**Background**

Flats with hard floors and a few short rugs need light cleaning every day. An appliance maker that moulds its own plastics wants to add a robot vacuum with a clip-on mop tank and a charging dock. It will build 50,000 a year.

**Goals**

- Clean open floor and along walls, with 1,800 Pa of suction.
- Hold 600 ml of dust and 180 ml of water. The dust must come out with the tank still fitted.
- Travel at 0.2 m/s or more.
- Run 1.6 hours per charge in normal cleaning, rated 7.4 V and 25 W.
- Notice furniture anywhere on the front half at a push below 5 N.
- Stop at stair edges from full speed.
- Cross 15 mm door sills.
- Find the dock and recharge unaided.

**Constraints**

- Height at most 90 mm, to pass under furniture.
- At most 360 mm across, and 390 mm long with the tank, over all rigid parts.
- At most 2.6 kg empty, with tank and dock.
- The given adapter supplies 12 V, 1 A through a 5.5 x 2.1 mm barrel plug. It must fit both the dock and the robot.
- The battery must meet IEC 62133-2.
- The largest press clamps 450 t, and every press runs one material at a time. Assembly is by hand, without adjustment.
- Factory cost aim: 45 US dollars, without the adapter.

---

### What the floor asks of it

Empty, I allow 2.35 kg for the set, of which the dock is about 0.17 kg. With 0.15 kg of dust and 0.18 kg of water the robot weighs 2.51 kg, or 24.6 N. Three cases size the drive:

- **Bumper:** the wheels must push it fully in.
- **Stairs:** the robot must stop before its front support passes the edge.
- **Sills:** the nose must ride up, and the wheels must reach down.

For 1.6 hours, a 32.6 Wh pack allows an average of 20 W.

### A disc that fits the press

A disc can turn on the spot beside furniture. At 360 mm across it covers 1,018 cm², which at 0.5 t/cm² needs 509 t. At 320 mm it needs 402 t, so chassis and top shell can each be one moulding on the 450 t press.

| Choice | Taken | Rejected, and why |
|---|---|---|
| Navigation | wheel encoders, with infrared sensing | laser turret: about 20 mm on a 78 mm body breaks the 90 mm limit |
| Pick-up | plain suction mouth, two side brushes | driven roller: another motor, gear case and bearings against the cost aim |
| Dust bin | lifts out under a top lid | rear drawer: the tank stands 34.5 mm high behind it |
| Wheel drive | three spur stages | worm: at 45% efficiency both wheels push 3.3 N; bumper and rolling take 3.1 N, which leaves almost nothing for mop drag |
| Battery | four cells, 2S2P | two cells: 16.3 Wh lasts 0.8 hours at 20 W |

The drive axle crosses the middle. Battery and caster lie ahead of it, the bin spans it, and the blower lies behind. Each brush sweeps from 15 to 175 mm off the centreline; the 78 mm mouth covers the strip between them.

### Wheels that push and reach down

A 370 motor at 5,300 rpm drives 10:50, 12:48 and 14:46 gears, a ratio of 65.7. The 65 mm wheel turns at 81 rpm, which gives 0.27 m/s. At 90% per stage, 1.8 mN m becomes 0.086 N m, or 2.65 N per wheel and 5.3 N together. The bumper takes 2.6 N and rolling about 0.5 N; the rest is for mop drag.

Stalled, the wheel gets 0.455 N m. On the last gear's 16.1 mm pitch radius that is 28 N. With 6 mm of face, module 0.7 and a form factor of 0.3, tooth stress is 22 MPa, below the yield of acetal, about 60 MPa, and of moist nylon, about 45. At the rated torque it is about 4 MPa.

The gearcase is also the suspension arm. It pivots 54 mm ahead of the axle and swings 24 degrees, so the wheel drops 22 mm. The spring pulls about 11 N on a 28.5 mm lug: 11 x 28.5 / 54 gives about 6 N at the tyre with the arm up; at full drop about 3.4 N is left. The motor sits on the pivot, so its leads hardly move. Half the loaded weight acts 9.5 mm outside the middle of the outer bush and bends the 5 mm axle to 12.3 x 9.5 / 12.3 = 9.5 MPa.

### Touch, edges and sills

The bumper slides 4 mm on two slotted tongues, with a guided tab at each end. Two sprung arms push it out with about 2.6 N in all, before friction. That hardly changes over the stroke, because the arms' levers at the wall grow as the springs tighten. Their flags open optical forks at about half stroke.

The middle cliff sensor looks down 29.5 mm ahead of the contact of the trailing caster. Braking with 5.3 N takes 0.274² / (2 x 2.1), about 18 mm. The other 12 mm leaves some 40 ms to read the sensor and react.

Round the nose the bumper assembly's lower edge is 16.3 mm high, and the chassis slopes up to 15.3 mm behind it. The caster fork has skids of its own.

### Air, dust and water

Air passes mouth, flap, bin, mesh, foam and pleated filter, then goes over the blower and down into it. It leaves through foam and the rear grille, whose open holes start just above the tank. Two ribs in the well press the bin back on the duct's gasket, which is 3 mm thick in a gap of about 2.1 mm.

Behind the filter's front face, the bin gives up room to the filter and the clean air behind it. Ahead of it, the dust room is about 87 x 151 x 49 mm, less 36 ml for the inlet chimney: 608 ml. At 82 mm long it would hold 570 ml, 30 too few. The extra length comes from the space ahead of the blower, which clears the duct's front wall by 0.8 mm.

The tank wraps the tail and snaps on from below. Two felt wicks feed a 4.5 mm cloth in a 4 mm gap, and a small roller carries the tail.

### Power and leads

The bought pack holds 7.4 V x 4.4 Ah = 32.6 Wh and has protection and a thermistor. Estimated working current is 2.3 A, or 17 W. The main board lies over the pack. Fan, switch and charging leads run under clips in two floor channels, and plugs that could do harm if swapped differ in series or poles.

Sprung dock strips meet 18 x 15 mm pads under the nose. At 1.4 mm of deflection each presses with about 1.5 N, and the full strip stays on its pad within 3 mm sideways. A barrel socket in the robot's rear wall also takes the adapter, with the tank on or off. At 31.5 mm high the tank would cover it; its middle is at 42 mm, so a plug with a 10 mm grip clears the tank's 34.5 mm top by 2.5 mm. The socket's face lies 2.6 mm inside the wall, so the grip must also enter a window 11 mm high.

The dock weighs 1.7 N and the wheels can push with 5.3 N, so by itself it would slide away. Two spacers moulded on its back bear on the wall. They are 50 mm long, for a plug that I take to stand out about 40 mm, and 20 mm high, so that its lead can leave over them.

### What each family is made of

At 50,000 a year, moulds pay for nearly every shape.

| Pieces | Material | Process and what it asks |
|---|---|---|
| Chassis, shell, lid, bumper, bin, tank, dock, gearcases | ABS | injection moulding; draft, and leaning faces where the halves shut |
| Bezel | ABS | moulded, chromed |
| Sensor windows, cliff pods | PC | moulded in polished tools and glued in, as presses run one material |
| Bumper arms, caster fork, brush cases, handle | acetal | moulded; they slide or carry pins |
| Moulded gears | acetal and PA6 | moulded, pin-gated on the hub or the shaft's end |
| Brush hubs | PP | moulded, then drilled for tufts |
| Tyres, mouth lip | TPE | moulded; the tyre over a finished hub |
| Fill plug; blower mount | silicone; EPDM | pressed and cured |
| Motor pinions | brass | turned and hobbed; one pinion serves all four motors |
| Axles, caster stem | C10C steel | cold-headed |
| Pads, dock strips | brass | stamped, nickel-plated |
| Springs | spring steel | coiled |
| Filter foams, gaskets, cloth, wicks | foam, fabric, felt | die-cut |

Motors, blower, battery, switches, sockets, pleated filter, bushes and tufts are bought.

### Building and servicing it

Wheel arms and brush drives are built on the bench. The chassis takes sensors, mouth and blower, then arms, housings and springs. Bumper, brush drives, bumper arms, duct and main board follow from above. The shell goes on with its leads standing through a hatch, where they are plugged in. Bin, lid and front panel close the top; battery, caster, brushes and tank go on from below.

The battery door has two screws and each brush one. The caster pulls out for cleaning. A worn tyre means a new wheel arm, because the axle is pressed in.

### Check against the brief

| Target | Verdict |
|---|---|
| 90 high, 360 across, 390 long | met: 78.0, 320 and 349 mm |
| 2.6 kg | to be tested: 2.35 kg estimated |
| Open floor and along walls | to be tested: the brushes reach 15 mm past the body's side |
| 1,800 Pa | to be tested: the blower's rating; less at the mouth in open flow |
| 600 ml dust | met: 608 ml |
| 180 ml water | to be tested: about 188 ml estimated |
| Emptying with tank fitted | met: the bin lifts out upward |
| 0.2 m/s | to be tested with the mop: 0.27 m/s at 5,300 rpm |
| 7.4 V, 25 W, 1.6 hours | to be tested: 1.9 hours at 17 W, but 1.3 at a steady 25 W; if the buyer means that draw, the pack must grow to 40 Wh |
| Push below 5 N | to be tested: 2.6 N straight on before friction; side knocks are less certain |
| Stair edges | to be tested, above all the reaction time |
| 15 mm sills | missed with the tank on, whose front face catches; without it the nose clears by only 0.3 mm as drawn, so the tolerances from caster to skid must be added up, and the full crossing is to be tested |
| Docking and recharging | to be tested; spacers hold the light dock off the wall, and the given plug must fit within their 50 mm |
| Given adapter | at the dock the 5.5 x 2.1 mm socket fits and 0.7 A of the 1 A is drawn, but the plug's length is still to be measured; to be tested at the robot, where the plug clears the tank, but its grip must enter the 11 mm window |
| IEC 62133-2 | to be tested by the pack's supplier |
| 450 t, one material | press size to be tested: 402 t rests on an assumed 0.5 t/cm²; one material met, as no shot needs two |
| Hand assembly, no adjustment | to be tested on the line |
| 45 dollars | not costed: bought parts, mouldings and labour have to be priced before release; served by the plain mouth, brushed motors, moulded gears and common pinion |

The plain mouth will lift less hair from rugs than a driven roller. I chose it for the cost, but this stays open: pick-up from short rugs has to be measured, and the buyer has to be asked whether it is enough. If not, a driven roller must go in.

### Sill: still to be worked out

The tank needs a ramp ahead of its front face, starting flush with the chassis' underside; there it takes no room from the water. The model that follows doesn't have it, and this holds up release. Three things have to be worked out:

- **Slope:** the ramp must fall 8 mm to the tank's base, and only about 19 mm lies free between tank and wheel wells. That makes 23 degrees. A longer ramp fits only between the wells, and leaves the tank's outer ends bare.
- **Load:** at a friction of 0.3, each newton on such a ramp takes 0.83 N of push. The 4.8 N left after rolling then lift 5.8 N, before any mop drag. What the tail puts on the sill with a full tank isn't known yet.
- **Cloth:** its front edge stands 4 mm below the base, and needs a lead-in that doesn't peel it off.

The climb is then to be tested with the cloth on.

design.py (build123d, millimetres) builds the pieces and their assembly, and ends with product, the parts list, where each made piece names the folder of its shop programs. Its other words: bodies: what moves as one, the first standing still; joins: how the copies of a body hold; joints: a tree, each at 0 in the pose drawn; stops: copies that meet at the end of a range; couples: gears, screws, belts and cables; followers: pushed along until they touch; rolls: how it runs on the floor; springs: their two ends; cables: drawn only; order: each copy with the way it comes from, and how far; show: about six seconds of the product at work; along: threaded on before the wire is fixed; limbs: a latch, tab or flap that bends as part of its piece; yearly: how many are made in a year; spec: the ratings, loads, sizes and flows of such a product; drives: what moves each axis; tools: tool points with their payload. Part 1 of 4:

FILE: design.py
"""Robot vacuum with clip-on mop tank and charging dock. x forward, y left, z up, origin on the floor under the disc."""
import functools
import math

from build123d import *


# ---- mouldings and screws
WALL, THIN, DRAFT, FINE_DRAFT = 2.2, 1.8, 1, 0.5
PILOT, CLEAR, BOSS = 2.0, 2.9, 5.6  # for 2.6 thread-forming screws
SMALL_PILOT, SMALL_CLEAR, SMALL_BOSS = 1.7, 2.5, 4.8  # for 2.2 thread-forming screws
PLAY, LEAD_IN = 0.25, 0.3
COVE, SMALL_COVE = 1, 0.5  # in the corners between walls: half a wall, and a quarter where a neighbour needs the room
SHUT_DRAFT = 3  # of edges along which the mould's halves shut on each other
GATE_RELIEF = 0.5  # a flat or a pocket, which keeps a gate's vestige off its neighbour
BOARD_T, BOARD_CORNER = 1.6, 1

# ---- body
BODY_R, UNDER_Z, EDGE_Z, SEAM_Z = 160, 12, 16, 18
FLOOR_Z = UNDER_Z + WALL
CHAMFER_R = 150
SHOULDER_Z, RIM_Z, RIM_R, RIM_INNER_R = 71, 76, 152.5, 146.5
DECK_Z, TOP_Z, TOP_R = 73, 77, 143.5
CEILING_Z, TOP_UNDER_Z = DECK_Z - WALL, TOP_Z - WALL
GAP_X, GAP, GAP_ANGLE = -2.5, 7.5, 27
NOSE_R, NOSE_RIM_Z, SKIRT_R, SKIRT_Z, SKIRT_X = 144.5, 24, 147, 58, 38  # behind the bumper
SKID_R, SKID_TIP_Z = (141, 153.5), 15.3  # the chassis' nose slopes up under the bumper, and rides over a 15 mm sill
HATCH_AT, HATCH = (107, 0), (38, 64)  # in the deck, under the front panel: the shell's leads are plugged in through it
TOWERS, TOWER_Z, TOWER_BORE = [(-135, 58), (-75, 120), (72, 117.5), (110, 56)], 62, 5.6
GRILLE_Z, GRILLE_H, GRILLE_TIP, GRILLE_CORNER, GRILLE_DEPTH = 44.5, 31.5, 90, 74, 0.5
VENT_ROWS, VENT_LONGEST, VENT_PITCH, VENT_RISE, VENT_W, VENT_H, VENT_OPEN = 7, 19, 9, 4, 5.6, 3, 60
JACK_ANGLE, JACK_R, JACK_Z, JACK_FACE, JACK_BODY, JACK_DEPTH = -135, 156, 42, (13, 11), (10.6, 9), 14
SCOOP_X, SCOOP_R = -138.5, 12
THUMB_X, THUMB_R, THUMB_H = -148, 12.2, 1.2

# ---- lid and buttons
SEAM_X, SEAM_GAP, PANEL_SHIFT, PANEL_SLOPE = 60, 0.9, 3.2, 20
HINGE_X, HINGE_Z, HINGE_Y, HINGE_W, HINGE_PIN, NECK_T, LID_SWING = 72, 72.2, 71, 20, 3, 3.5, 95
NECK_R = HINGE_X - SEAM_X + SEAM_GAP / 2
SPUR_R, SPUR_X = 19.4, HINGE_X + 6  # the spur that stops the open lid under the deck
SHELL_SCREWS, PANEL_SCREWS, PANEL_SEAT_Z = TOWERS[:2], TOWERS[2:], TOWER_Z + THIN  # the front four go on into the panel
MAGNET_X, MAGNET_D, MAGNET_T = -128, 6, 1.5
RING_R, WING_SPAN, WING_W, BEZEL_RIM, BEZEL_Z, BUTTON_Z, WING_BUTTON_Y = 23, 112, 16.5, 1.4, 77.6, 78, 40
BEZEL_EARS = [(SEAM_X - 11.5, 31), (SEAM_X + 11.5, 31)]
KEY_BOARD, KEY_BOARD_Z, TACT_H, BUTTON_TRAVEL = (31, 100), 68, 4.3, 0.3
BUTTON_FLANGE_Z, BUTTON_FLANGE_T = DECK_Z - 0.3, 1.2  # clear of the bezel, so that no switch is held down

# ---- bumper
BUMPER_INNER_R, BUMPER_Z, BUMPER_TRAVEL = 150, 13.4, 4
SILL_X, SILL_RISE = (75, 105), 4.7  # the lower edge rises between these, and passes over a 15 mm sill
WINDOW_ANGLES, WINDOW_L, WINDOW_H, WINDOW_Z, WINDOW_LAP = (-66, -33, 0, 33, 66), 62, 8, 50, (4.5, 2.5)
STRIP_R, STRIP_SCREW_R, STRIP_SCREW_ANGLES, STRIP_SEAT_Z = NOSE_R + BUMPER_TRAVEL, 153.4, (16.5, 49.5, 83), 55
GUIDE, GUIDE_D, TONGUE_Z, TONGUE_T, TONGUE_W, RISER_X, RISER_T, BUFFER_ANGLE = (126, 28), 5.4, 26.4, 2.6, 11, 147.5, 2.8, 7
END_TAB_ANGLE, END_TAB_R, END_TAB_PLAY = 78, 139, 0.3  # a tab at each end slides between the chassis' rim and the shell's skirt
FEELER_Z, FEELER_T, FEELER_TIP_Y, FEELER_TIP_R, FEELER_SWING = 29.2, 4, 58, 3, 9.2
FORK_X, FLAG_Y, FEELER_SPRING_Y, FEELER_SPRING_L, FEELER_SPRING_D = 125, 7.5, 16.5, 10, 5
FLAG_LAP = 1.7  # the flag clears the fork's beam at half its stroke
EYE_R, EYE_BOARD, EYE_Z, EYE_PEG = 135.5, (11, 20), 54, 6.5  # obstacle boards
EYE_PAIR_Y, EYE_CELL, EYE_CELL_H, EYE_HOOD_R, HOOD_T = 6, 5, 3.9, 149.2, 1.2
CLIFF_R, CLIFF_ANGLES, CLIFF_POD, CLIFF_BOARD, CLIFF_Z = 135, (27, 66), (10, 19), (7, 16), 19
NOSE_CLIFF_X, CLIFF_POCKET_T = 146.5, 1.5  # the middle cliff sensor looks down ahead of the caster
CLIFF_CELL_Y, CLIFF_CELL, CLIFF_HOOD_T, CLIFF_PANE_T = 4.2, (4.4, 4.8), 2.4, 1.3

# ---- drive wheels
WHEEL_D, WHEEL_W, WHEEL_Y, TYRE_T, TREAD_BLOCKS = 65, 15, 118, 3, 24
AXLE_Z = WHEEL_D / 2
WHEEL_STAGES = [(0.5, 10, 50), (0.6, 12, 48), (0.7, 14, 46)]  # module, pinion, wheel
SHIFT, BACKLASH = 0.35, 0.08
CENTRES = [m * (a + b) / 2 for m, a, b in WHEEL_STAGES]
ARM_L = sum(CENTRES)
GEAR_X = [-CENTRES[0], -CENTRES[0] - CENTRES[1]]
MOTOR_Y, CASE_T, CASE_H, CASE_FRONT_R, CASE_REAR_R, ARM_DROP = 88, 2, 18, 15, 20.5, 24
CASE_EARS, CASE_DRAFT = [(6, 14), (-70, 15)], 0.75
FIRST_GEAR_Z, SECOND_GEAR_Z, OUTPUT_GEAR_Z = (3, 6, 11), (6.8, 10.8, 17.5), (7.2, 11.5, 17.5)
SLEEVE_D, SLEEVE_L, TRUNNION_D, TRUNNION_L = 28.4, 7, 8, 6
LUG_R, LUG_W, LUG_T, LUG_EYE, HOOK_X, HOOK_L, HOOK_W, WHEEL_SPRING_D = 28.5, 7, 3, 2.5, -8, 3.6, 2.4, 6
SPRING_X = (HOOK_X - HOOK_L, ARM_L - LUG_EYE / 2)  # the spring's hooks bear on the back of the post and in the lug's eye
FINGER_R, FINGER_D, FINGER_L = 31.8, 3, 9  # on the lug; it presses the lift switch in the last 6 degrees of the drop
WELL_X, WELL_Y = (-35, 39, 71), (87.5, 110.5, 127)
WELL_WALL, HOUSING_SCREWS = 2, [(-44.5, 95), (-2, 136), (45.5, 116.5)]
HOUSING_Z = AXLE_Z + CASE_REAR_R + WELL_WALL
AXLE_D, AXLE_TIP_D, AXLE_HEX, AXLE_Z0, AXLE_STEP_Z, AXLE_HEAD_Z, AXLE_HEAD_T, JOURNAL_PLAY = 5, 4, 8, 3, 17.7, 33, 3, 0.04
GEAR_PIN, PIN_SEAT, TIGHT_SEAT, GEAR_BORE = 2, 1.97, 1.95, 2.2  # the seat in ABS, and in acetal
GEAR_HUB_R, OUTPUT_LAND_R, GEAR_GATE_IN = 4, 6, 0.7  # a gear's pin gate lies just inside its hub's edge, outside the face that takes the thrust
OUTPUT_HUB_D, NEST_PLAY, NEST_H = 8.3, 0.4, 2  # a nest in the case keeps the output gear in line until the axle is pressed in
CAN_370, CAN_500, MOTOR_SCREW, MOTOR_SHAFT, MOTOR_SHAFT_L, MOTOR_BOSS = (24.4, 30.8), (32, 19.5), 8.5, 2, 8, 6
PINION_W, PINION_BORE, PINION_EDGE, SHAFT_KNURL = 5, 2, 0.3, 2.04  # reamed H7, and pressed on the knurl while the shaft's rear end stands on an anvil
PINION_D = WHEEL_STAGES[0][0] * (WHEEL_STAGES[0][1] + 2 * (0.9 + SHIFT))
LEVER_HINGE, LEVER_L, LEVER_SET, LEVER_FREE, MICRO_PITCH, MICRO_T = (-5.4, 5.3), 10.8, 3, 20, 6.5, 5.8

# ---- side brushes
BRUSH, BRUSH_R, BRUSH_ANGLE, TUFT_W, TUFT_STRANDS = (90, 95), 80, -113, 13, 7
BRUSH_STAGES, BRUSH_PLAY, BRUSH_JOURNAL = [(0.5, 10, 54), (0.6, 9, 45)], 0.12, 3.5
BRUSH_CENTRES = [m * (a + b) / 2 for m, a, b in BRUSH_STAGES]
IDLER_X, BRUSH_MOTOR_X = BRUSH_CENTRES[1], sum(BRUSH_CENTRES)
BRUSH_CASE_R, BRUSH_CASE_L, BRUSH_CASE_Z, BRUSH_COVER_Z, BRUSH_EAR = 16, 30.5, 16.2, 28, (19, 19.5)
BRUSH_GEAR_Z, BRUSH_SHAFT_D, BRUSH_SQUARE, BRUSH_AXIS_Z, BRUSH_HUB_R, BRUSH_ARM_R, BRUSH_ARM_D = (18.2, 22.2, 22.8, 25.3), 7, 4.8, 6.8, 11, 23, 5.2
TUFT_D, TUFT_HOLE_D, TUFT_T, TUFT_ROOT_R, TUFT_Z, TUFT_DROOP = 3, 2.7, 1.4, 12, 7.8, 15  # the arms slope down, so that the floor bends each tuft up by 11

# ---- underside
CASTER_X, CASTER_TRAIL, CASTER_D, CASTER_W, CASTER_R, CASTER_ROOF_Z, CASTER_TOP_Z = 122, 5, 18, 10, 16.5, 20, 26
STEM_D, STEM_Z, STEM_HEAD, STEM_GROOVE_D, STEM_GROOVE_Z = 4, (19.7, 44), (6, 1.2), 3.3, (40.1, 41.9)
COLLET_D, COLLET_Z, COLLET_NECK, COLLET_SLIT = 6.6, (33, 42), 3.4, 1.2  # two fingers snap into the stem's groove; about 30 N pulls the caster out
SKID_X, SKID_Z = 13.5, 3.5
PAD, PAD_SIZE, PAD_CORNER, PAD_T, PAD_TAB, PAD_TAB_H, PAD_BEND_R, PAD_EYE, PAD_EYE_Z = (121, 41), (18, 15), 1.5, 0.4, 5, 7, 0.5, 1.6, 2
BATTERY_X, BATTERY, BATTERY_Z = 81, (37, 68, 37), UNDER_Z + THIN
DOOR, DOOR_H, DOOR_SCREWS = (42, 91), 4.2, [(BATTERY_X - s * 15.5, s * 40.5) for s in (1, -1)]
NICHE_X, NICHE_Y, NICHE_Z, PACK_PLUG_AT, PACK_PLUG = (70, 78, 101), 44.3, 36, (88, 40.3), (10, 5.6)  # beside the pack: a shaft for its lead, and finger room round its plug
MOUTH_X, MOUTH, MOUTH_TOP_Z, MOUTH_SCREW, MOUTH_BOSS_Z, MOUTH_WALL = 22, (16, 78), 36, (45, 30), FLOOR_Z + 6, 3.2
LIP_T, LIP_FLANGE, LIP_GAP = 1.6, 4, 5  # the lip wipes the floor behind the mouth, and lets the air in only through the gap in front
CHANNEL_X, CHANNEL_Y, CHANNEL_Z, CLIP_X, CLIP_W, CLIP_T, CLIP_Y = (-62, 37), (80.3, 81.8), 19.6, (-45, -10, 28), 5, 1.4, 83.8  # wire channels under the bin well's edge
ROCKER_AT, ROCKER_Z, ROCKER_CUT = (-24, 141), 17, (19.2, 13)
MAIN_BOARD_X, MAIN_BOARD_W, MAIN_BOARD_Z, MAIN_POSTS = (47, 129), 100, 56, [(51, 44), (111, 24)]

# ---- bin and air path
BIN_X, BIN_Y, BIN_Z, BIN_WALL, BIN_LEDGE_Z = (-75.5, 35), 78, (17.5, 74.4), 2, 68
BIN_SNAPS, HANDLE_X, HANDLE_Z, HANDLE_REACH = (-35, 1), -17, 72, 34
FOAM_T, FOAM_GAP = 3, 2.1
BIN_PLAY, BIN_RIB_Y, BIN_RIB_Z, BIN_RIB_PLAY = 0.7, 55, (62, 68), 0.05  # two ribs in the well wedge the bin back on the duct's gasket
CHIMNEY_Z = MOUTH_TOP_Z + FOAM_GAP
FLAP_Z = CHIMNEY_Z + THIN
INLET, FLAP_T, FLAP_PEG_X, FLAP_PEG_Y = (9, 70), 0.5, 29.3, 26
FILTER_X, FILTER_T, MESH_T, HEPA_T = -55.5, 13, 0.5, 8
OUTLET_W, OUTLET_Z = 80, (54, 65)
FAN_X, FAN_R, FAN_Z, FAN_MOTOR_D, FAN_MOTOR_Z, FAN_INLET, DUCT_SCREW_Y = -113.5, 33, (27, 50.1), 30, 19, 28, 41
DUCT_X = BIN_X[0] + 0.3 - FOAM_GAP
SPOUT_Y, EXHAUST_T = 8, 6

# ---- water tank
TANK_R, TANK_INNER_R, TANK_FRONT_X, TANK_TIP, LOBE_X, LOBE_R = 176.5, 161, -54, (-80, 156), -139, 50
TANK_BASE_Z, TANK_SEAM_Z, TANK_SHELF_Z, TANK_Z, TANK_TIP_Z, TANK_CREASE_X, TANK_WALL = 4, 8.5, 10.3, 34.5, 26, -93, 1.8
WELD_H, WELD_W, WELD_FLANK = 0.4, 0.7, 35  # the energy director on the base's rim
TANK_RIM_Z = TANK_SEAM_Z - WELD_H
PLUG_GRIP = (11, 1.6, 0.9)
PLUG_X, PLUG_Y, PLUG_W, PLUG_T, FILLER, FILLER_Y, TETHER_Y, PLUG_SEAT = -176, (-14, 21), 15, 2.5, (9, 20), -1, 16, (17, 46)
BLEED_R, BLEED_ANGLE = 169, 21
TANK_HOOK, TANK_HOOK_Z, TANK_BARB, TANK_PEG, TANK_PEG_D, PEG_TAPER, WICK, WICK_D = (-95, 72), 24, 0.9, (-68, 100), 6, 2, (-120, 50), 6
ROLLER_X, ROLLER_D, ROLLER_W, ROLLER_EARS = -181, 6, 3.5, 11.5
CLOTH_T, WICK_L, TAPE_AT, TAPE, TAPE_T, TAPE_Z = 4.5, 4, (-80, 75), (20, 90), 1, 3.8  # the base presses the cloth on the floor by 0.5

# ---- dock, about the middle of its tower
DOCK_AT, DOCK_R, DOCK_SPAN, DOCK_Z, DOCK_FOOT_T, DOCK_WALL = (271, -8), 20, 55.5, 82, 1, 2.4
APRON_X, APRON_Y, APRON_Z, RAMP_X, RAMP_Z, SLOT_X, SLOT_R = -91, 61, 4, -48, 17, -53.5, 19.5
CONTACT_Y, CONTACT_X, CONTACT_W, CONTACT_Z, CONTACT_TRAVEL, POD_X, POD_W, POD_Z = 39, (-72, -64, -52), 8, 13, 2, (-81, -36), 13.6, 7
DOCK_PANE, DOCK_PANE_Z = (110, 64), 46.5
DOCK_PLATE_Z, DOCK_SEAT_Z, DOCK_BOARD, DOCK_BOARD_Z, DOCK_POST_Y, DOCK_JACK_Z = 2.4, 66, (26, 96), 46, 21, 22
BEACON_X, BEACON_Y, BAFFLE_X, BAFFLE_Y, BAFFLE_H, BAFFLE_SLIT = 7, 8, (-12.8, 9), (2.8, 16), 4.6, 1.2
APRON_FLARE, APRON_EDGE, APRON_BEND, POD_EDGE, TOWER_COVE = 18, 1, 40, 0.8, 1.5
DOCK_FEET, APRON_SCREW, APRON_BOSS_Z = [(0, 40), (-80, 52)], (-23.6, 46.5), 4.2
SPACER_L, SPACER_Y, SPACER_Z, SPACER_T, SPACER_W = 50, 45, 20, 2, 14  # behind the tower; they bear on the wall, and leave room for the plug


# ---------------------------------------------------------------- outlines and features
def tan(degrees):
    return math.tan(math.radians(degrees))


def polar(r, degrees):
    return r * math.cos(math.radians(degrees)), r * math.sin(math.radians(degrees))


def both(*places):
    """Each place on the left, then its twin on the right."""
    return [(x, side * y) for x, y in places for side in (1, -1)]


def rect(x0, x1, y0, y1, r=0):
    with BuildSketch() as outline:
        with Locations(((x0 + x1) / 2, (y0 + y1) / 2)):
            RectangleRounded(abs(x1 - x0), abs(y1 - y0), r) if r else Rectangle(abs(x1 - x0), abs(y1 - y0))
    return outline.sketch


def pad(at, size, r=0, more=0):
    return rect(at[0] - size[0] / 2 - more, at[0] + size[0] / 2 + more, at[1] - size[1] / 2 - more, at[1] + size[1] / 2 + more, r)


def disc(at, r):
    with BuildSketch() as outline:
        with Locations(at):
            Circle(r)
    return outline.sketch


def oblong(at, length, width, turn=90):
    with BuildSketch() as outline:
        with Locations(at):
            SlotOverall(length, width, rotation=turn)
    return outline.sketch


def poly(points, r=0):
    """With r all its corners are rounded; a corner (x, y, radius) is rounded alone."""
    corners = [p[:2] for p in points]
    clockwise = sum(a[0] * b[1] - a[1] * b[0] for a, b in zip(corners, [*corners[1:], corners[0]])) < 0
    with BuildSketch() as outline:
        Polygon(*(corners[::-1] if clockwise else corners), align=None)
        if r:
            fillet(outline.vertices(), r)
        for x, y, radius in (p for p in points if len(p) > 2):
            fillet(outline.vertices().sort_by_distance((x, y, 0))[0], radius)
    return outline.sketch


def link(a, ra, b, rb):
    """Two circles and the tangents between them."""
    way = math.degrees(math.atan2(b[1] - a[1], b[0] - a[0]))
    off = math.degrees(math.acos((ra - rb) / math.dist(a, b)))
    on = lambda c, r, angle: Vector(c) + Vector(polar(r, angle))
    p, q, s, t = on(a, ra, way - off), on(b, rb, way - off), on(b, rb, way + off), on(a, ra, way + off)
    return Sketch([Face(Wire([Edge.make_line(p, q), Edge.make_three_point_arc(q, on(b, rb, way), s), Edge.make_line(s, t), Edge.make_three_point_arc(t, on(a, ra, way + 180), p)]))])


def grown(outline, by, kind=Kind.INTERSECTION):
    with BuildSketch() as larger:
        add(outline)
        offset(amount=by, kind=kind)
    return larger.sketch


def prism(outline, z0, z1, draft=0):
    """The outline at z0, drawn to z1; with draft it narrows on the way."""
    solid = Solid.extrude(Pos(0, 0, z0) * outline.faces()[0], (0, 0, z1 - z0))
    sides = [f for f in solid.faces() if f.bounding_box().size.Z > abs(z1 - z0) / 2]
    return solid.draft(sides, Plane((0, 0, z0), z_dir=(0, 0, z1 - z0)), draft) if draft else solid


def block(x0, x1, y0, y1, z0, z1, draft=0):
    return prism(rect(x0, x1, y0, y1), z0, z1, draft)


def peg(at, root, tip, d, draft=FINE_DRAFT):
    """A boss, or the pin that forms a hole: d at its tip, wider at its root."""
    base = Plane((*at, root), x_dir=(1, 0, 0), z_dir=(0, 0, tip - root))
    return Solid.make_cone(d / 2 + abs(tip - root) * tan(draft), d / 2, abs(tip - root), base) if draft else Solid.make_cylinder(d / 2, abs(tip - root), base)


def seat(at, mouth, floor, d, lead=LEAD_IN, draft=0):
    """A bore, d at its floor, with a lead-in of that length at its mouth."""
    r, way = d / 2 + (abs(floor - mouth) - lead) * tan(draft), math.copysign(1, floor - mouth)
    return Pos(*at, 0) * turned([(0, mouth), (r + LEAD_IN, mouth), (r, mouth + way * lead), (d / 2, floor), (0, floor)])


def pilot(at, mouth, end, d=PILOT):
    """A drafted hole for a thread-forming screw: d where the screw bites, 3 in from its mouth."""
    return seat(at, mouth, end, d - 2 * (abs(end - mouth) - 3) * tan(FINE_DRAFT), draft=FINE_DRAFT)


def hole(at, z0, z1, d):
    return peg(at, z0, z1, d, 0)


def rod(start, end, d):
    way = Vector(end) - Vector(start)
    return Solid.make_cylinder(d / 2, way.length, Plane(start, z_dir=way))


def turned(points):
    """A profile of (r, z), revolved about z."""
    return Solid.revolve(Plane.XZ * poly(points).faces()[0], 360, Axis.Z)


def along_y(outline, y0, y1):
    """An outline in (x, z), drawn from y0 to y1."""
    return Solid.extrude(Pos(0, y0, 0) * (Plane.XZ * outline.faces()[0]), (0, y1 - y0, 0))


def along_x(outline, x0, x1, draft=0):
    """An outline in (y, z), drawn from x0 to x1."""
    return Plane.YZ * prism(outline, x0, x1, draft)


def edges_at(shape, z):
    return shape.edges().filter_by(lambda e: all(abs((e @ t).Z - z) < 1e-4 for t in (0, 0.5, 1)))


def rounded(solid, z, r=COVE):
    """Its edges at that height are rounded; taken away, it leaves a room with coved corners."""
    return solid.fillet(r, edges_at(solid, z))


def coved(solid, z, r=COVE):
    """A wall or boss with a cove round its root, which lies on a floor or under a ceiling at z."""
    box = solid.bounding_box()
    floor = block(box.min.X - 5, box.max.X + 5, box.min.Y - 5, box.max.Y + 5, z, z + math.copysign(1, z - box.center().Z))
    standing = floor + solid
    root = edges_at(standing, z).filter_by(lambda e: box.min.X - 1 < e.center().X < box.max.X + 1 and box.min.Y - 1 < e.center().Y < box.max.Y + 1)
    return standing.fillet(r, root) - floor


def tapered(x0, x1, y, half, z, z0, z1):
    """A bar along x from z0 to z1, whose sides lean in upward as shut-off edges do; at z it reaches half to each side of y."""
    return along_x(poly([(y + s * (half + (z - h) * tan(SHUT_DRAFT)), h) for s, h in ((-1, z0), (1, z0), (1, z1), (-1, z1))]), x0, x1)


def twins(*solids):
    return [s for solid in solids for s in (solid, solid.mirror(Plane.XZ))]


def gear(module, teeth, shift, turn=0):
    """Involute teeth of 20 degrees; one tooth is centred on the angle turn."""
    involute = lambda angle: math.tan(angle) - angle
    pitch, base = module * teeth / 2, module * teeth / 2 * math.cos(math.radians(20))
    tip, root = pitch + module * (0.9 + shift), pitch - module * (1.25 - shift)
    half = lambda r: math.degrees((math.pi / 2 + 2 * shift * tan(20) - BACKLASH) / teeth + involute(math.radians(20)) - involute(math.acos(min(base / r, 1))))
    radii = [max(base, root), (max(base, root) + tip) / 2, tip]
    edges = []
    for k in range(teeth):
        at = turn + 360 * k / teeth
        up, down = [polar(r, at - half(r)) for r in radii], [polar(r, at + half(r)) for r in radii[::-1]]
        foot, heel, next_foot = polar(root, at - half(root)), polar(root, at + half(root)), polar(root, at + 360 / teeth - half(root))
        flanks = [Edge.make_three_point_arc(*up), Edge.make_line(up[-1], down[0]), Edge.make_three_point_arc(*down)]
        edges += [Edge.make_line(foot, up[0]), *flanks, Edge.make_line(down[-1], heel)] if base > root else flanks
        edges.append(Edge.make_line(heel, next_foot))
    return Sketch([Face(Wire(edges))])


def pinion_teeth(stage):
    """A tooth points to -x."""
    return gear(stage[0], stage[1], SHIFT, 180)


def wheel_teeth(stage):
    """A gap points to +x."""
    return gear(stage[0], stage[2], -SHIFT, 180 / stage[2])


def wall_r(z):
    return BODY_R - (z - SEAM_Z) * tan(DRAFT)


def drum(inset, z0, z1=SHOULDER_Z):
    """The body's leaning side wall, inset from its skin."""
    return peg((0, 0), z0, z1, 2 * (wall_r(z1) - inset), DRAFT)


def side_of_gap(x, way):
    """All that lies ahead of (1) or behind (-1) the slanted gap line that meets the rim at x."""
    at = lambda y: (x + (BODY_R - abs(y)) * tan(GAP_ANGLE), y)
    return poly([at(180), at(125), at(-125), at(-180), (200 * way, -180), (200 * way, 180)])


def boss_bore(at, top):
    """A tall boss on the floor has its pilot hole in the top, and is cored from below."""
    return [pilot(at, top, top - 9), peg(at, UNDER_Z, top - 9, 2.8)]


def hollow_posts(places, z0, z1):
    """Posts cored from below, with a pilot hole in the top: the solids to add, and to take away."""
    return [peg(p, z0, z1, 6.4) for p in places], [s for p in places for s in (peg(p, z0 - 3, z1 - 9, 3.2), pilot(p, z1, z1 - 9))]


def screw_towers(places, z0, z1):
    """Towers that take a screw's head deep inside: the solids to add, and to take away."""
    return [peg(p, z0, z1, TOWER_BORE + 3) for p in places], [s for p in places for s in (peg(p, z0 - 3, z1 - WALL, TOWER_BORE), hole(p, z1 - WALL, z1, CLEAR))]


# ---------------------------------------------------------------- chassis
def well_plan(more=0):
    (x0, x1, x2), (y0, y1, y2) = WELL_X, WELL_Y
    return poly([(x0 - more, y0 - more), (x2 + more, y0 - more), (x2 + more, y1 + more), (x1 + more, y1 + more), (x1 + more, y2 + more), (x0 - more, y2 + more)], COVE)


def saddles():
    y0, y1, _ = WELL_Y
    return [rod((ARM_L, y0 - 4, AXLE_Z), (ARM_L, y0 + 1, AXLE_Z), SLEEVE_D + 0.4), rod((ARM_L, y1 - 1, AXLE_Z), (ARM_L, y1 + 4, AXLE_Z), TRUNNION_D + 0.4)]


def wheel_openings():
    return twins(prism(well_plan(0.2), UNDER_Z - 1, AXLE_Z, FINE_DRAFT))


def niche(more=0):
    """The low room for the plug, and the tall one for the pack's lead."""
    x0, x1, x2 = NICHE_X
    return [prism(rect(x0 - more, x + more, BATTERY[1] / 2 - 2, NICHE_Y + more, 1.5 + more), UNDER_Z + DOOR_H, z + more, FINE_DRAFT) for x, z in ((x2, NICHE_Z), (x1, BATTERY_Z + BATTERY[2] - 1))]


def clip_shadows():
    """The room under each wire clip, which the mould fills through the floor."""
    return twins(*[block(x - CLIP_W / 2 - 0.6, x + CLIP_W / 2 + 0.6, CHANNEL_Y[1] - 0.45, CLIP_Y + 0.6, UNDER_Z, CHANNEL_Z - CLIP_T, SHUT_DRAFT) for x in CLIP_X])


def stem_bore():
    """The caster's bore, up to the neck between its two fingers."""
    r, z = STEM_D / 2 + 0.05, STEM_GROOVE_Z[0] + 0.1
    return Pos(CASTER_X, 0, 0) * turned([(0, CASTER_TOP_Z), (r + 0.1 + LEAD_IN, CASTER_TOP_Z), (r + 0.1, CASTER_TOP_Z + LEAD_IN), (r, z), (COLLET_NECK / 2, z + 0.7), (0, z + 0.7)])


def collet_slit():
    return block(CASTER_X - COLLET_SLIT / 2, CASTER_X + COLLET_SLIT / 2, -COLLET_D, COLLET_D, *COLLET_Z, -SHUT_DRAFT)


def nose_pocket(more=0):
    return pad((NOSE_CLIFF_X, 0), CLIFF_POD, 3, CLIFF_POCKET_T + more)


def mouth_plan(more=0):
    return pad((MOUTH_X, 0), MOUTH, max(3 + more, 1.5), more)


def brush_place(side):
    return Location((BRUSH[0], side * BRUSH[1], 0), (0, 0, -90 * side))


CLIFF_PLACES = [Rot(0, 0, side * a) * Pos(CLIFF_R, 0, 0) for a in CLIFF_ANGLES for side in (1, -1)] + [Pos(NOSE_CLIFF_X, 0, 0)]
CLIFF_RIM_Z = CLIFF_Z + 2
BRUSH_SCREWS = both(*[(BRUSH[0] + s * BRUSH_EAR[1], BRUSH[1] - BRUSH_EAR[0]) for s in (1, -1)])
JACK_PLACE = Rot(0, 0, JACK_ANGLE) * Pos(JACK_R, 0, JACK_Z)
FEELER_SPRING_X = GUIDE[0] + 2
FEELER_MID_Z = FEELER_Z + FEELER_T / 2


@functools.cache
def make_chassis():
    bay, door = (BATTERY[0] + 1.4, BATTERY[1] + 2), pad((BATTERY_X, 0), DOOR, 4, PLAY)
    bay_z, door_z, edge = BATTERY_Z + BATTERY[2] + 0.3, UNDER_Z + DOOR_H, BODY_R - 0.4
    seat_x, corner = FEELER_SPRING_X + FEELER_SPRING_L, HOUSING_SCREWS[2]
    nose = turned([(0, UNDER_Z), (SKID_R[0], UNDER_Z), (SKID_R[1], SKID_TIP_Z), (SKID_R[1], EDGE_Z), (NOSE_R, EDGE_Z), (NOSE_R - 0.15, NOSE_RIM_Z), (0, NOSE_RIM_Z)])
    towers, tower_bores = screw_towers(both(*TOWERS), FLOOR_Z, TOWER_Z)
    board_posts, board_bores = hollow_posts(both(*MAIN_POSTS), FLOOR_Z, MAIN_BOARD_Z)
    duct_posts, duct_bores = hollow_posts(both((FAN_X, DUCT_SCREW_Y)), FLOOR_Z, OUTLET_Z[0] - THIN)
    with BuildPart() as chassis:
        # floor, with a chamfered edge and locating lip behind and a low rim in front
        add(turned([(0, UNDER_Z), (CHAMFER_R, UNDER_Z), (edge, EDGE_Z), (edge, SEAM_Z), (edge - 2.1, SEAM_Z), (edge - 2.2, SEAM_Z + 2), (0, SEAM_Z + 2)]) & prism(side_of_gap(GAP_X - 3, -1), 0, 30))
        add(turned([(0, UNDER_Z), (CHAMFER_R, UNDER_Z), (edge, EDGE_Z), (edge, SEAM_Z), (0, SEAM_Z)]) & prism(side_of_gap(GAP_X, -1), 0, 30))
        add((nose & prism(side_of_gap(GAP_X - 5, 1), 0, 30)) - (block(-BODY_R, SILL_X[1] + 1, -BODY_R, BODY_R, EDGE_Z, UNDER_Z, -DRAFT) - hole((0, 0), 0, 30, 2 * NOSE_R)))  # the skid is only round the nose
        add(coved(nose & hole((0, 0), EDGE_Z, NOSE_RIM_Z, 2 * BODY_R), EDGE_Z, SMALL_COVE) & block(SILL_X[1] + 2, BODY_R, -BODY_R, BODY_R, EDGE_Z, NOSE_RIM_Z))
        add(turned([(0, FLOOR_Z), (CHAMFER_R - 0.5, FLOOR_Z), (edge - 4, EDGE_Z + 0.8, COVE), (edge - 3.7, 30), (0, 30)]) & prism(side_of_gap(GAP_X - 4.8, -1), FLOOR_Z, 30, -DRAFT), mode=Mode.SUBTRACT)
        add([rounded(peg((0, 0), 30, FLOOR_Z, 2 * (NOSE_R - 2), DRAFT), FLOOR_Z), *[peg(p, 30, EDGE_Z, 2 * BRUSH_CASE_R + 1, DRAFT) for p in both(BRUSH)]], mode=Mode.SUBTRACT)
        # wheel wells, battery box, caster socket and switch pocket
        add(twins(coved(prism(well_plan(WELL_WALL + 0.2), FLOOR_Z, AXLE_Z, FINE_DRAFT), FLOOR_Z)))
        add([prism(pad((BATTERY_X, 0), bay, 4, 2), FLOOR_Z, bay_z + 2, FINE_DRAFT), coved(prism(pad((BATTERY_X, 0), DOOR, 6, PLAY + 2), FLOOR_Z, door_z + 2, DRAFT), FLOOR_Z), *niche(THIN),
             coved(peg((CASTER_X, 0), FLOOR_Z, CASTER_TOP_Z + 2, 2 * CASTER_R + 5.6, DRAFT), FLOOR_Z), peg((CASTER_X, 0), CASTER_TOP_Z, COLLET_Z[1], COLLET_D),
             block(BATTERY_X + bay[0] / 2, CASTER_X - CASTER_R, -6, 6, FLOOR_Z, CASTER_TOP_Z + 1.5, FINE_DRAFT),
             prism(pad(ROCKER_AT, ROCKER_CUT, 3, 3.8), UNDER_Z + 1, ROCKER_Z + 2, DRAFT) & turned([(0, UNDER_Z + 0.5), (CHAMFER_R, UNDER_Z + 0.5), (edge, EDGE_Z + 0.5), (edge, 30), (0, 30)])])
        # fork that holds the charging socket, posts and bosses
        add(JACK_PLACE * (block(-1.99, 0.19, -8.5, 8.5, EDGE_Z - JACK_Z, JACK_BODY[1] / 2, FINE_DRAFT) - block(-3, 1, -JACK_BODY[0] / 2 - 0.05, JACK_BODY[0] / 2 + 0.05, -JACK_BODY[1] / 2, 10, -FINE_DRAFT)))
        add([JACK_PLACE * block(-8, -1.2, s * 6.8, s * 8.3, FLOOR_Z - JACK_Z, JACK_BODY[1] / 2, FINE_DRAFT) for s in (1, -1)])
        add([coved(post, FLOOR_Z, SMALL_COVE) for post in towers + board_posts + duct_posts])
        add(twins(Rot(0, 0, math.degrees(math.atan2(*TOWERS[2][::-1]))) * block(NOSE_R - 4.5, NOSE_R - 1, -3.2, 3.2, FLOOR_Z, NOSE_RIM_Z, DRAFT)))
        add(twins(block(WELL_X[2] - 2.4, WELL_X[2] + 2.2, WELL_Y[1] + 1, TOWERS[2][1] - 2, FLOOR_Z, AXLE_Z - 0.5, FINE_DRAFT)))  # web from the wheel well to the tower beside it
        add(twins(prism(rect(WELL_X[1] - 2, corner[0] + BOSS / 2, WELL_Y[1] - 2, corner[1] + BOSS / 2, BOSS / 2), FLOOR_Z, AXLE_Z, FINE_DRAFT)))
        add([*[peg(p, FLOOR_Z, AXLE_Z, BOSS) for p in both(*HOUSING_SCREWS[:2])], *[peg(p, FLOOR_Z, BRUSH_COVER_Z - 2, BOSS) for p in BRUSH_SCREWS],
             *[peg(p, door_z, door_z + 8, BOSS) for p in DOOR_SCREWS], *[peg(p, FLOOR_Z, MOUTH_BOSS_Z, BOSS) for p in both(MOUTH_SCREW)], *[peg(p, FLOOR_Z, TONGUE_Z, GUIDE_D + 2.4) for p in both(GUIDE)],
             *[peg(p, TONGUE_Z, FEELER_Z + FEELER_T + 0.2, GUIDE_D) for p in both(GUIDE)]])
        # cradles of the bumper springs, cliff pockets, hook sleeves, blower ring, ribs under the bin
        add(twins(block(seat_x, seat_x + 2, FEELER_SPRING_Y - 4, FEELER_SPRING_Y + 4, FLOOR_Z, FEELER_MID_Z + 3, FINE_DRAFT),
                  *[block(seat_x - 4, seat_x + 1, FEELER_SPRING_Y + s * 2.6, FEELER_SPRING_Y + s * 4, FLOOR_Z, FEELER_MID_Z + 3, FINE_DRAFT) for s in (1, -1)],
                  block(seat_x - 4, seat_x + 1, FEELER_SPRING_Y - 0.8, FEELER_SPRING_Y + 0.8, FLOOR_Z, FEELER_MID_Z - FEELER_SPRING_D / 2, FINE_DRAFT)))
        add([*[place * prism(pad((0, 0), CLIFF_POD, 3, CLIFF_POCKET_T), FLOOR_Z, CLIFF_RIM_Z, FINE_DRAFT) for place in CLIFF_PLACES[:-1]], prism(nose_pocket(), EDGE_Z, CLIFF_RIM_Z, FINE_DRAFT),
             prism(nose_pocket() & disc((0, 0), NOSE_R - 1), FLOOR_Z, EDGE_Z)])
        add(twins(CLIFF_PLACES[0] * block(-9, -5.5, -3.6, 3.6, FLOOR_Z, CLIFF_RIM_Z - 0.5, FINE_DRAFT)))  # web to the tower beside it
        add(prism(nose_pocket(0.2) & rect(NOSE_CLIFF_X - CLIFF_POD[0] / 2, BODY_R, -20, 20), CLIFF_RIM_Z, NOSE_RIM_Z, -DRAFT), mode=Mode.SUBTRACT)
        add(twins(prism(pad(TANK_HOOK, (4, 9), 1.5, 1.5), FLOOR_Z, TANK_HOOK_Z, FINE_DRAFT), block(BIN_X[0] + 6, BIN_X[1] - 6, 59.2, 60.8, FLOOR_Z, BIN_Z[0], DRAFT)))
        add(coved(peg((FAN_X, 0), FLOOR_Z, FAN_MOTOR_Z + 2, FAN_MOTOR_D + 9.2), FLOOR_Z) - hole((FAN_X, 0), FLOOR_Z, FAN_Z[0], FAN_MOTOR_D + 6))
        # wire channels, each between a rib and the wheel well, with clips
        add(twins(block(*CHANNEL_X, *CHANNEL_Y, FLOOR_Z, CHANNEL_Z, FINE_DRAFT), *[block(x - CLIP_W / 2, x + CLIP_W / 2, sum(CHANNEL_Y) / 2, CLIP_Y, CHANNEL_Z - CLIP_T, CHANNEL_Z) for x in CLIP_X]))
        # rooms that open downward
        add([*wheel_openings(), rounded(prism(pad((BATTERY_X, 0), bay, 2), UNDER_Z, bay_z, FINE_DRAFT), bay_z), rounded(peg((CASTER_X, 0), UNDER_Z, CASTER_TOP_Z, 2 * CASTER_R + 1.6, DRAFT), CASTER_TOP_Z),
             prism(pad(ROCKER_AT, ROCKER_CUT, 1.5, 1.8), UNDER_Z, ROCKER_Z, DRAFT), *tower_bores, *board_bores, *duct_bores], mode=Mode.SUBTRACT)
        add([prism(door, UNDER_Z, door_z, DRAFT), *niche(), prism(pad(PACK_PLUG_AT, PACK_PLUG, 0, 0.1), NICHE_Z, NICHE_Z + THIN), *twins(*saddles()), *clip_shadows(), prism(pad(ROCKER_AT, ROCKER_CUT), ROCKER_Z, ROCKER_Z + 2)], mode=Mode.SUBTRACT)
        # openings and holes
        add([stem_bore(), seat((CASTER_X, 0), COLLET_Z[1], COLLET_Z[1] - 2, COLLET_NECK), collet_slit()], mode=Mode.SUBTRACT)
        add([prism(mouth_plan(LIP_T + 0.2), UNDER_Z, FLOOR_Z), *[pilot(p, door_z, door_z + 8) for p in DOOR_SCREWS],
             *[place * prism(pad((0, 0), CLIFF_POD, 1.5), CLIFF_RIM_Z, UNDER_Z, FINE_DRAFT) for place in CLIFF_PLACES],
             *twins(prism(pad(TANK_HOOK, (4, 9)), TANK_HOOK_Z, UNDER_Z, FINE_DRAFT), prism(oblong(TANK_PEG, TANK_PEG_D + 1, TANK_PEG_D + 0.35), UNDER_Z, FLOOR_Z, PEG_TAPER), hole(BRUSH, UNDER_Z, FLOOR_Z, BRUSH_SHAFT_D + 4.2), pilot(MOUTH_SCREW, MOUTH_BOSS_Z, UNDER_Z + 1.2),
                    *boss_bore(GUIDE, FEELER_Z + FEELER_T + 0.2),
                    *[s for p in HOUSING_SCREWS[:2] for s in boss_bore(p, AXLE_Z)], pilot(corner, AXLE_Z, AXLE_Z - 6),
                    prism(rect(WELL_X[1] + 1.8, corner[0] + 1.6, WELL_Y[1] + 1.8, corner[1] + 1.6, 1.2), UNDER_Z, AXLE_Z - 6, FINE_DRAFT),
                    *[prism(pad((PAD[0] + s * (PAD_SIZE[0] / 2 + PAD_T + 0.5), PAD[1]), (1.4, PAD_TAB + 0.2)), UNDER_Z, FLOOR_Z) for s in (1, -1)]),
             *[pilot(p, BRUSH_COVER_Z - 2, FLOOR_Z) for p in BRUSH_SCREWS]], mode=Mode.SUBTRACT)
    return chassis.part


@functools.cache
def make_battery_door():
    top = UNDER_Z + DOOR_H
    with BuildPart() as door:
        add(prism(pad((BATTERY_X, 0), DOOR, 4), UNDER_Z, top, DRAFT))
        add(prism(pad((BATTERY_X, 0), DOOR, 2.5, -1.5), top, BATTERY_Z, DRAFT), mode=Mode.SUBTRACT)
        add([peg(p, UNDER_Z, top, 8.6) for p in DOOR_SCREWS])
        add([s for p in DOOR_SCREWS for s in (peg(p, UNDER_Z, top - THIN, TOWER_BORE), hole(p, top - THIN, top, CLEAR))], mode=Mode.SUBTRACT)
    return door.part


@functools.cache
def make_suction_mouth():  # its throat keeps the air at 7.5 m/s
    plate_z, top = FLOOR_Z + 1, FLOOR_Z + 2.8
    with BuildPart() as mouth:
        add(prism(pad((MOUTH_X, 0), MOUTH, 3, LIP_FLANGE + 2), FLOOR_Z, top, DRAFT))
        add(twins(prism(rect(MOUTH_X + MOUTH[0] / 2, MOUTH_SCREW[0], MOUTH_SCREW[1] - 4, MOUTH_SCREW[1] + 4), FLOOR_Z, top, DRAFT), peg(MOUTH_SCREW, FLOOR_Z, MOUTH_BOSS_Z + THIN, BOSS + 3.6)))
        add(prism(mouth_plan(LIP_FLANGE + 0.3), FLOOR_Z, plate_z), mode=Mode.SUBTRACT)  # the lip's flange is pinched here
        add([prism(mouth_plan(), plate_z, MOUTH_TOP_Z, FINE_DRAFT), prism(mouth_plan(), plate_z, UNDER_Z - 1.5, DRAFT)])
        add([prism(mouth_plan(-MOUTH_WALL), UNDER_Z - 1.5, MOUTH_TOP_Z, FINE_DRAFT),
             *twins(peg(MOUTH_SCREW, FLOOR_Z, MOUTH_BOSS_Z, BOSS + 0.3), hole(MOUTH_SCREW, MOUTH_BOSS_Z, MOUTH_BOSS_Z + THIN, CLEAR))], mode=Mode.SUBTRACT)
    return mouth.part


def lip_gap():
    """All that lies under the lip's edge, which rises from the floor towards the front."""
    x0, x1 = (MOUTH_X + s * (MOUTH[0] / 2 - 3.5) for s in (-1, 1))
    return along_y(poly([(x0 - 50, -30), (x0 - 50, 0), (x0, 0), (x1, LIP_GAP), (x1 + 50, LIP_GAP), (x1 + 50, -30)]), -100, 100)


@functools.cache
def make_mouth_lip():  # a soft skirt round the mouth, which folds on a sill
    with BuildPart() as lip:
        add([prism(mouth_plan(LIP_FLANGE), FLOOR_Z, FLOOR_Z + 1.15), prism(mouth_plan(LIP_T), FLOOR_Z, 0, 1.5)])
        add([prism(mouth_plan(0.15), FLOOR_Z + 1.15, 0, FINE_DRAFT), lip_gap()], mode=Mode.SUBTRACT)
    return lip.part


@functools.cache
def make_caster_fork():  # about the swivel
    roof = CASTER_ROOF_Z
    with BuildPart() as fork:
        add(peg((0, 0), UNDER_Z + 1, roof + THIN, 2 * CASTER_R - 0.4, DRAFT))
        add(rounded(peg((0, 0), UNDER_Z + 1, roof, 2 * CASTER_R - 3.6, DRAFT), roof), mode=Mode.SUBTRACT)
        cheek = poly([(-CASTER_TRAIL - 6, roof + 0.5), (-CASTER_TRAIL - 3.6, SKID_Z + 1.5), (-CASTER_TRAIL - 2, SKID_Z), (-CASTER_TRAIL + 2, SKID_Z), (SKID_X, UNDER_Z + 1), (SKID_X, roof + 0.5)])  # its front is a skid for sills
        add(twins(along_y(cheek, CASTER_W / 2, CASTER_W / 2 + 4) & block(-20, 20, CASTER_W / 2 + 0.2, CASTER_W / 2 + 3, roof + 0.5, 0, FINE_DRAFT)))
        add(peg((0, 0), roof, CASTER_TOP_Z, STEM_D + 4.5))
        add([seat((0, 0), roof, CASTER_TOP_Z, STEM_D + 0.2), rod((-CASTER_TRAIL, -9, CASTER_D / 2), (-CASTER_TRAIL, 9, CASTER_D / 2), TIGHT_SEAT)], mode=Mode.SUBTRACT)
    return fork.part


@functools.cache
def make_caster_roller():
    r, w = CASTER_D / 2, CASTER_W / 2
    half = [(GEAR_BORE / 2, w), (2.8, w), (3, 1), (r - 2.4, 1), (r - 2.2, w - 0.4), (r - 0.9, w - 0.4), (r - 0.25, w / 2)]
    with BuildPart() as roller:
        add(turned([*half, (r, 0), *[(a, -b) for a, b in half[::-1]]]))
    return roller.part


STEM_PROFILE = [*[(r, STEM_Z[0] - z) for r, z in ((0, STEM_HEAD[1]), (STEM_HEAD[0] / 2 - 0.4, STEM_HEAD[1]), (STEM_HEAD[0] / 2, STEM_HEAD[1] - 0.4), (STEM_HEAD[0] / 2, 0), (STEM_D / 2, 0))],
                (STEM_D / 2, STEM_Z[1] - 0.8), (STEM_D / 2 - 0.5, STEM_Z[1]), (0, STEM_Z[1])]


@functools.cache
def make_caster_stem():  # the fork swivels on it, above its head
    with BuildPart() as stem:
        add(turned(STEM_PROFILE))
        add(hole((0, 0), *STEM_GROOVE_Z, STEM_D + 1) - hole((0, 0), *STEM_GROOVE_Z, STEM_GROOVE_D), mode=Mode.SUBTRACT)
    return stem.part

def bent_strip(corners, t, r, width):
    """A strip along y whose inner face runs through corners in (x, z), turning left, with bends of radius r."""
    ways = [(Vector(b) - Vector(a)).normalized() for a, b in zip(corners, corners[1:])]
    out = [Vector(w.Y, -w.X) for w in ways]
    mitres = [out[0], *[(a + b) / (1 + a.dot(b)) for a, b in zip(out, out[1:])], out[-1]]
    outer = [tuple(Vector(c) + m * t)[:2] for c, m in zip(corners, mitres)]
    with BuildSketch() as section:
        add(poly([*corners, *outer[::-1]]))
        for line, radius in ((outer, r + t), (corners, r)):
            fillet([v for v in section.vertices() if any(math.dist((v.X, v.Y), c) < 1e-4 for c in line[1:-1])], radius)
    return along_y(section.sketch, -width / 2, width / 2)


@functools.cache
def make_charge_pad():  # its face lies at z = 0
    x = PAD_SIZE[0] / 2 + PAD_BEND_R
    with BuildPart() as contact:
        add(bent_strip([(-x, PAD_TAB_H), (-x, PAD_T), (x, PAD_T), (x, PAD_TAB_H)], PAD_T, PAD_BEND_R, PAD_TAB))
        add(prism(pad((0, 0), PAD_SIZE, PAD_CORNER), 0, PAD_T))
        add(rod((-x - 1, 0, PAD_TAB_H - PAD_EYE_Z), (x + 1, 0, PAD_TAB_H - PAD_EYE_Z), PAD_EYE), mode=Mode.SUBTRACT)  # solder eyes
    return contact.part


CLIFF_PANE_Z = CLIFF_Z - CLIFF_HOOD_T


@functools.cache
def make_cliff_pod():  # its two ears are set on the chassis with hot-melt
    top = CLIFF_RIM_Z + 1.3
    with BuildPart() as pod:
        add([prism(pad((0, 0), CLIFF_POD, 1.5, -0.1), CLIFF_RIM_Z, CLIFF_PANE_Z - CLIFF_PANE_T, FINE_DRAFT), prism(pad((0, 0), (CLIFF_POD[0], CLIFF_POD[1] + 2.6), 1.5, -0.1), CLIFF_RIM_Z, top)])
        add(prism(pad((0, 0), CLIFF_BOARD, 0.5, 0.2), top, CLIFF_PANE_Z, DRAFT), mode=Mode.SUBTRACT)
    return pod.part


@functools.cache
def make_cliff_hood():  # black; its middle bar is too wide for light to pass under it in the pod's window
    with BuildPart() as hood:
        add(prism(pad((0, 0), CLIFF_BOARD, BOARD_CORNER), CLIFF_Z, CLIFF_PANE_Z, DRAFT))
        add(twins(prism(pad((0, CLIFF_CELL_Y), CLIFF_CELL, 0.5), CLIFF_Z, CLIFF_PANE_Z, DRAFT)), mode=Mode.SUBTRACT)
    return hood.part


# ---------------------------------------------------------------- top shell, lid and buttons
@functools.cache
def shell_blank():
    rear = turned([(0, SEAM_Z), (BODY_R, SEAM_Z), (wall_r(SHOULDER_Z), SHOULDER_Z), (RIM_R, RIM_Z), (RIM_INNER_R, RIM_Z), (TOP_R + 1.3, DECK_Z), (0, DECK_Z)])
    return (rear & prism(side_of_gap(GAP_X, -1), SEAM_Z, TOP_Z, DRAFT)) + drum(BODY_R - SKIRT_R, SEAM_Z, DECK_Z)


@functools.cache
def shell_room():
    rear = turned([(0, SEAM_Z), (BODY_R - WALL, SEAM_Z), (wall_r(70) - WALL, 70, COVE), (RIM_R - 0.7, RIM_Z - WALL, COVE), (RIM_R - 2, RIM_Z - WALL, COVE), (RIM_INNER_R + 1, CEILING_Z), (0, CEILING_Z)])
    rear &= prism(side_of_gap(GAP_X - 2.5, -1), SEAM_Z, TOP_Z, DRAFT)
    ends = [rear.edges().sort_by_distance((*p, GRILLE_Z))[0] for p in both((GAP_X, BODY_R))]
    return rear.fillet(SMALL_COVE, ends) + rounded(drum(BODY_R - SKIRT_R + WALL, SEAM_Z, CEILING_Z), CEILING_Z)


def bin_plan(more=0):
    return rect(BIN_X[0] - more, BIN_X[1] + more, -BIN_Y - more, BIN_Y + more, 8 + more)


def bin_well():
    return prism(bin_plan(BIN_PLAY), BIN_Z[1], SEAM_Z - 2, DRAFT)


def bin_rib():
    """On the well's front wall, with a lead-in at its top."""
    (z0, z1), front = BIN_RIB_Z, lambda z, more: (BIN_X[1] - (BIN_Z[1] - z) * tan(DRAFT) + more, z)
    side = poly([front(SEAM_Z, BIN_RIB_PLAY), front(SEAM_Z, BIN_PLAY + 1), front(z1, BIN_PLAY + 1), front(z1, BIN_PLAY + 0.1), front(z0, BIN_RIB_PLAY)])
    return along_y(side, 0, BIN_Y) & block(BIN_X[1] - 5, BIN_X[1] + 5, BIN_RIB_Y - 1.5, BIN_RIB_Y + 1.5, SEAM_Z, z1, FINE_DRAFT)


def grille_outline():
    top = GRILLE_H / 2
    return poly([(y, GRILLE_Z + z) for y, z in ((GRILLE_TIP, 0), (GRILLE_CORNER, top), (-GRILLE_CORNER, top), (-GRILLE_TIP, 0), (-GRILLE_CORNER, -top), (GRILLE_CORNER, -top))], 4)


def vents():
    """Each oval, and whether it goes through; the top and bottom rows and the outer ovals are blind."""
    for row in range(-(VENT_ROWS // 2), VENT_ROWS // 2 + 1):
        count = VENT_LONGEST - abs(row)
        for k in range(count):
            y = (k - (count - 1) / 2) * VENT_PITCH
            with BuildSketch() as oval:
                with Locations((y, GRILLE_Z + row * VENT_RISE)):
                    Ellipse(VENT_W / 2, VENT_H / 2)
            yield oval.sketch, -math.sqrt(wall_r(GRILLE_Z) ** 2 - y * y), abs(row) < VENT_ROWS // 2 and abs(y) < VENT_OPEN


def jack_cut():
    """Recess and window of a snap-in socket whose flange lies at x = 0 and faces +x."""
    return [along_x(pad((0, 0), JACK_FACE, 0.5, 0.2), 0, 30), along_x(pad((0, 0), JACK_BODY, 0, 0.1), -3, 0)]


def jack_window():
    """The opening in front of the socket; its sides run along y, as the mould's slide does."""
    x, y = polar(wall_r(JACK_Z) - WALL / 2, JACK_ANGLE)
    return along_y(pad((x, JACK_Z), (JACK_FACE[0] * 0.75, JACK_FACE[1]), 0.8), y + 12, -200) - drum(WALL, SEAM_Z)


def cluster(more=0):
    return disc((SEAM_X, 0), RING_R + more) + oblong((SEAM_X, 0), WING_SPAN + 2 * more, WING_W + 2 * more)


def shell_front():
    """The open front below the skirt, and the two steps under which the bumper's end tabs slide."""
    step = block(END_TAB_R - 2, STRIP_R + 2, -1.5 * TONGUE_W, TONGUE_W / 2 + BUMPER_TRAVEL + 1.5, SEAM_Z - 1, NOSE_RIM_Z + TONGUE_T + END_TAB_PLAY, SHUT_DRAFT)
    return [block(SKIRT_X, 170, -170, 170, SEAM_Z - 1, SKIRT_Z, SHUT_DRAFT), *twins(Rot(0, 0, END_TAB_ANGLE) * step)]


def duct_notch():
    """The bin well's gap for the duct."""
    return block(BIN_X[0] - 8, BIN_X[0] + 3, -OUTLET_W / 2 - 10, OUTLET_W / 2 + 10, SEAM_Z - 1, CEILING_Z - COVE - 0.2, SHUT_DRAFT)


EYE_PLACES = [Rot(0, 0, a) * Pos(EYE_R, 0, 0) for a in WINDOW_ANGLES]


def hinge_cradle(wall=0):
    """The groove in which the left trunnions lie, or with wall its outside."""
    outline, floor = pad((HINGE_X, HINGE_Y), (HINGE_PIN + 0.3, HINGE_W + 9), 0, wall), HINGE_Z - HINGE_PIN / 2 - 0.1
    return prism(outline, CEILING_Z, floor - wall, DRAFT) if wall else prism(outline, floor, DECK_Z)


def socket_rib():
    """It hangs from the rim, and keeps the charging socket down."""
    top, low = RIM_Z - 1 - JACK_Z, JACK_BODY[1] / 2 + 0.1
    inner = block(-4.6, -0.2, -0.7, 0.7, top, low, FINE_DRAFT) & along_y(poly([(-5, 0), (0, 0), (0, top - 3), (-5, top)]), -1, 1)
    return JACK_PLACE * (inner + block(-1, 2, -0.7, 0.7, SHOULDER_Z - JACK_Z - 0.3, JACK_FACE[1] / 2 + 0.4, FINE_DRAFT))


@functools.cache
def make_top_shell():
    slot_x, slot_y = (HINGE_X - NECK_R - NECK_T - 0.8, SPUR_X + 0.8), HINGE_W / 2 + 0.6
    with BuildPart() as shell:
        add(shell_blank())
        add([shell_room(), *shell_front()], mode=Mode.SUBTRACT)
        # bin well, hinge ribs and cradles, cups and bosses under the deck
        add(coved(prism(bin_plan(BIN_PLAY + WALL - 0.06), CEILING_Z, SEAM_Z, DRAFT), CEILING_Z))
        add([*twins(*[block(slot_x[0] - 8, slot_x[1], HINGE_Y + s * (slot_y + 0.1), HINGE_Y + s * (slot_y + THIN), CEILING_Z, CEILING_Z - 5, DRAFT) for s in (1, -1)],
                    hinge_cradle(THIN)), peg((MAGNET_X, 0), CEILING_Z, DECK_Z - MAGNET_T - THIN, MAGNET_D + 3),
             *[peg(p, DECK_Z, TOWER_Z, BOSS) for p in both(*SHELL_SCREWS)], *[peg(p, CEILING_Z, TOWER_Z, BOSS + 3.4) for p in both(*PANEL_SCREWS)],
             *[peg(p, CEILING_Z, KEY_BOARD_Z, SMALL_BOSS + 3) for p in both(*BEZEL_EARS)]])
        add([place * s for place in EYE_PLACES for s in (peg((0, 0), CEILING_Z, EYE_Z, SMALL_BOSS), peg((0, EYE_PEG), CEILING_Z, EYE_Z, 3.2), peg((0, EYE_PEG), EYE_Z, EYE_Z - 2, 1.9))])
        add([bin_well(), duct_notch(), prism(pad(HATCH_AT, HATCH, 5), CEILING_Z, DECK_Z)], mode=Mode.SUBTRACT)
        add(twins(bin_rib()))
        add([*twins(block(*slot_x, HINGE_Y - slot_y, HINGE_Y + slot_y, DECK_Z, CEILING_Z - 5)), prism(cluster(-0.55), CEILING_Z - COVE - 0.2, DECK_Z), hole((MAGNET_X, 0), DECK_Z - MAGNET_T, DECK_Z, MAGNET_D + 0.1),
             *[pilot(p, TOWER_Z, CEILING_Z + 0.4) for p in both(*SHELL_SCREWS)], *[place * pilot((0, 0), EYE_Z, CEILING_Z - 1, SMALL_PILOT) for place in EYE_PLACES],
             *[s for p in both(*PANEL_SCREWS) for s in (peg(p, DECK_Z, PANEL_SEAT_Z, BOSS + 0.3), hole(p, TOWER_Z, PANEL_SEAT_Z, CLEAR))]], mode=Mode.SUBTRACT)
        add([*twins(hinge_cradle()), *[peg(p, DECK_Z, KEY_BOARD_Z, SMALL_BOSS + 0.3) for p in both(*BEZEL_EARS)]], mode=Mode.SUBTRACT)
        # finger scoop and charging socket
        add([Solid.make_cone(SCOOP_R - 4, SCOOP_R + 1.6, 3.5, Plane((SCOOP_X, 0, RIM_Z - 2.5))), jack_window()], mode=Mode.SUBTRACT)
        add(socket_rib())
        # exhaust grille
        add(along_x(grille_outline(), -170, -100) - drum(GRILLE_DEPTH, SEAM_Z), mode=Mode.SUBTRACT)
        add([along_x(oval, x - 3, x + 5) for oval, x, through in vents() if through], mode=Mode.SUBTRACT)
        add(Compound([along_x(oval, x - 4, x + 5) for oval, x, through in vents() if not through]) - drum(GRILLE_DEPTH + 0.6, SEAM_Z), mode=Mode.SUBTRACT)
    return shell.part
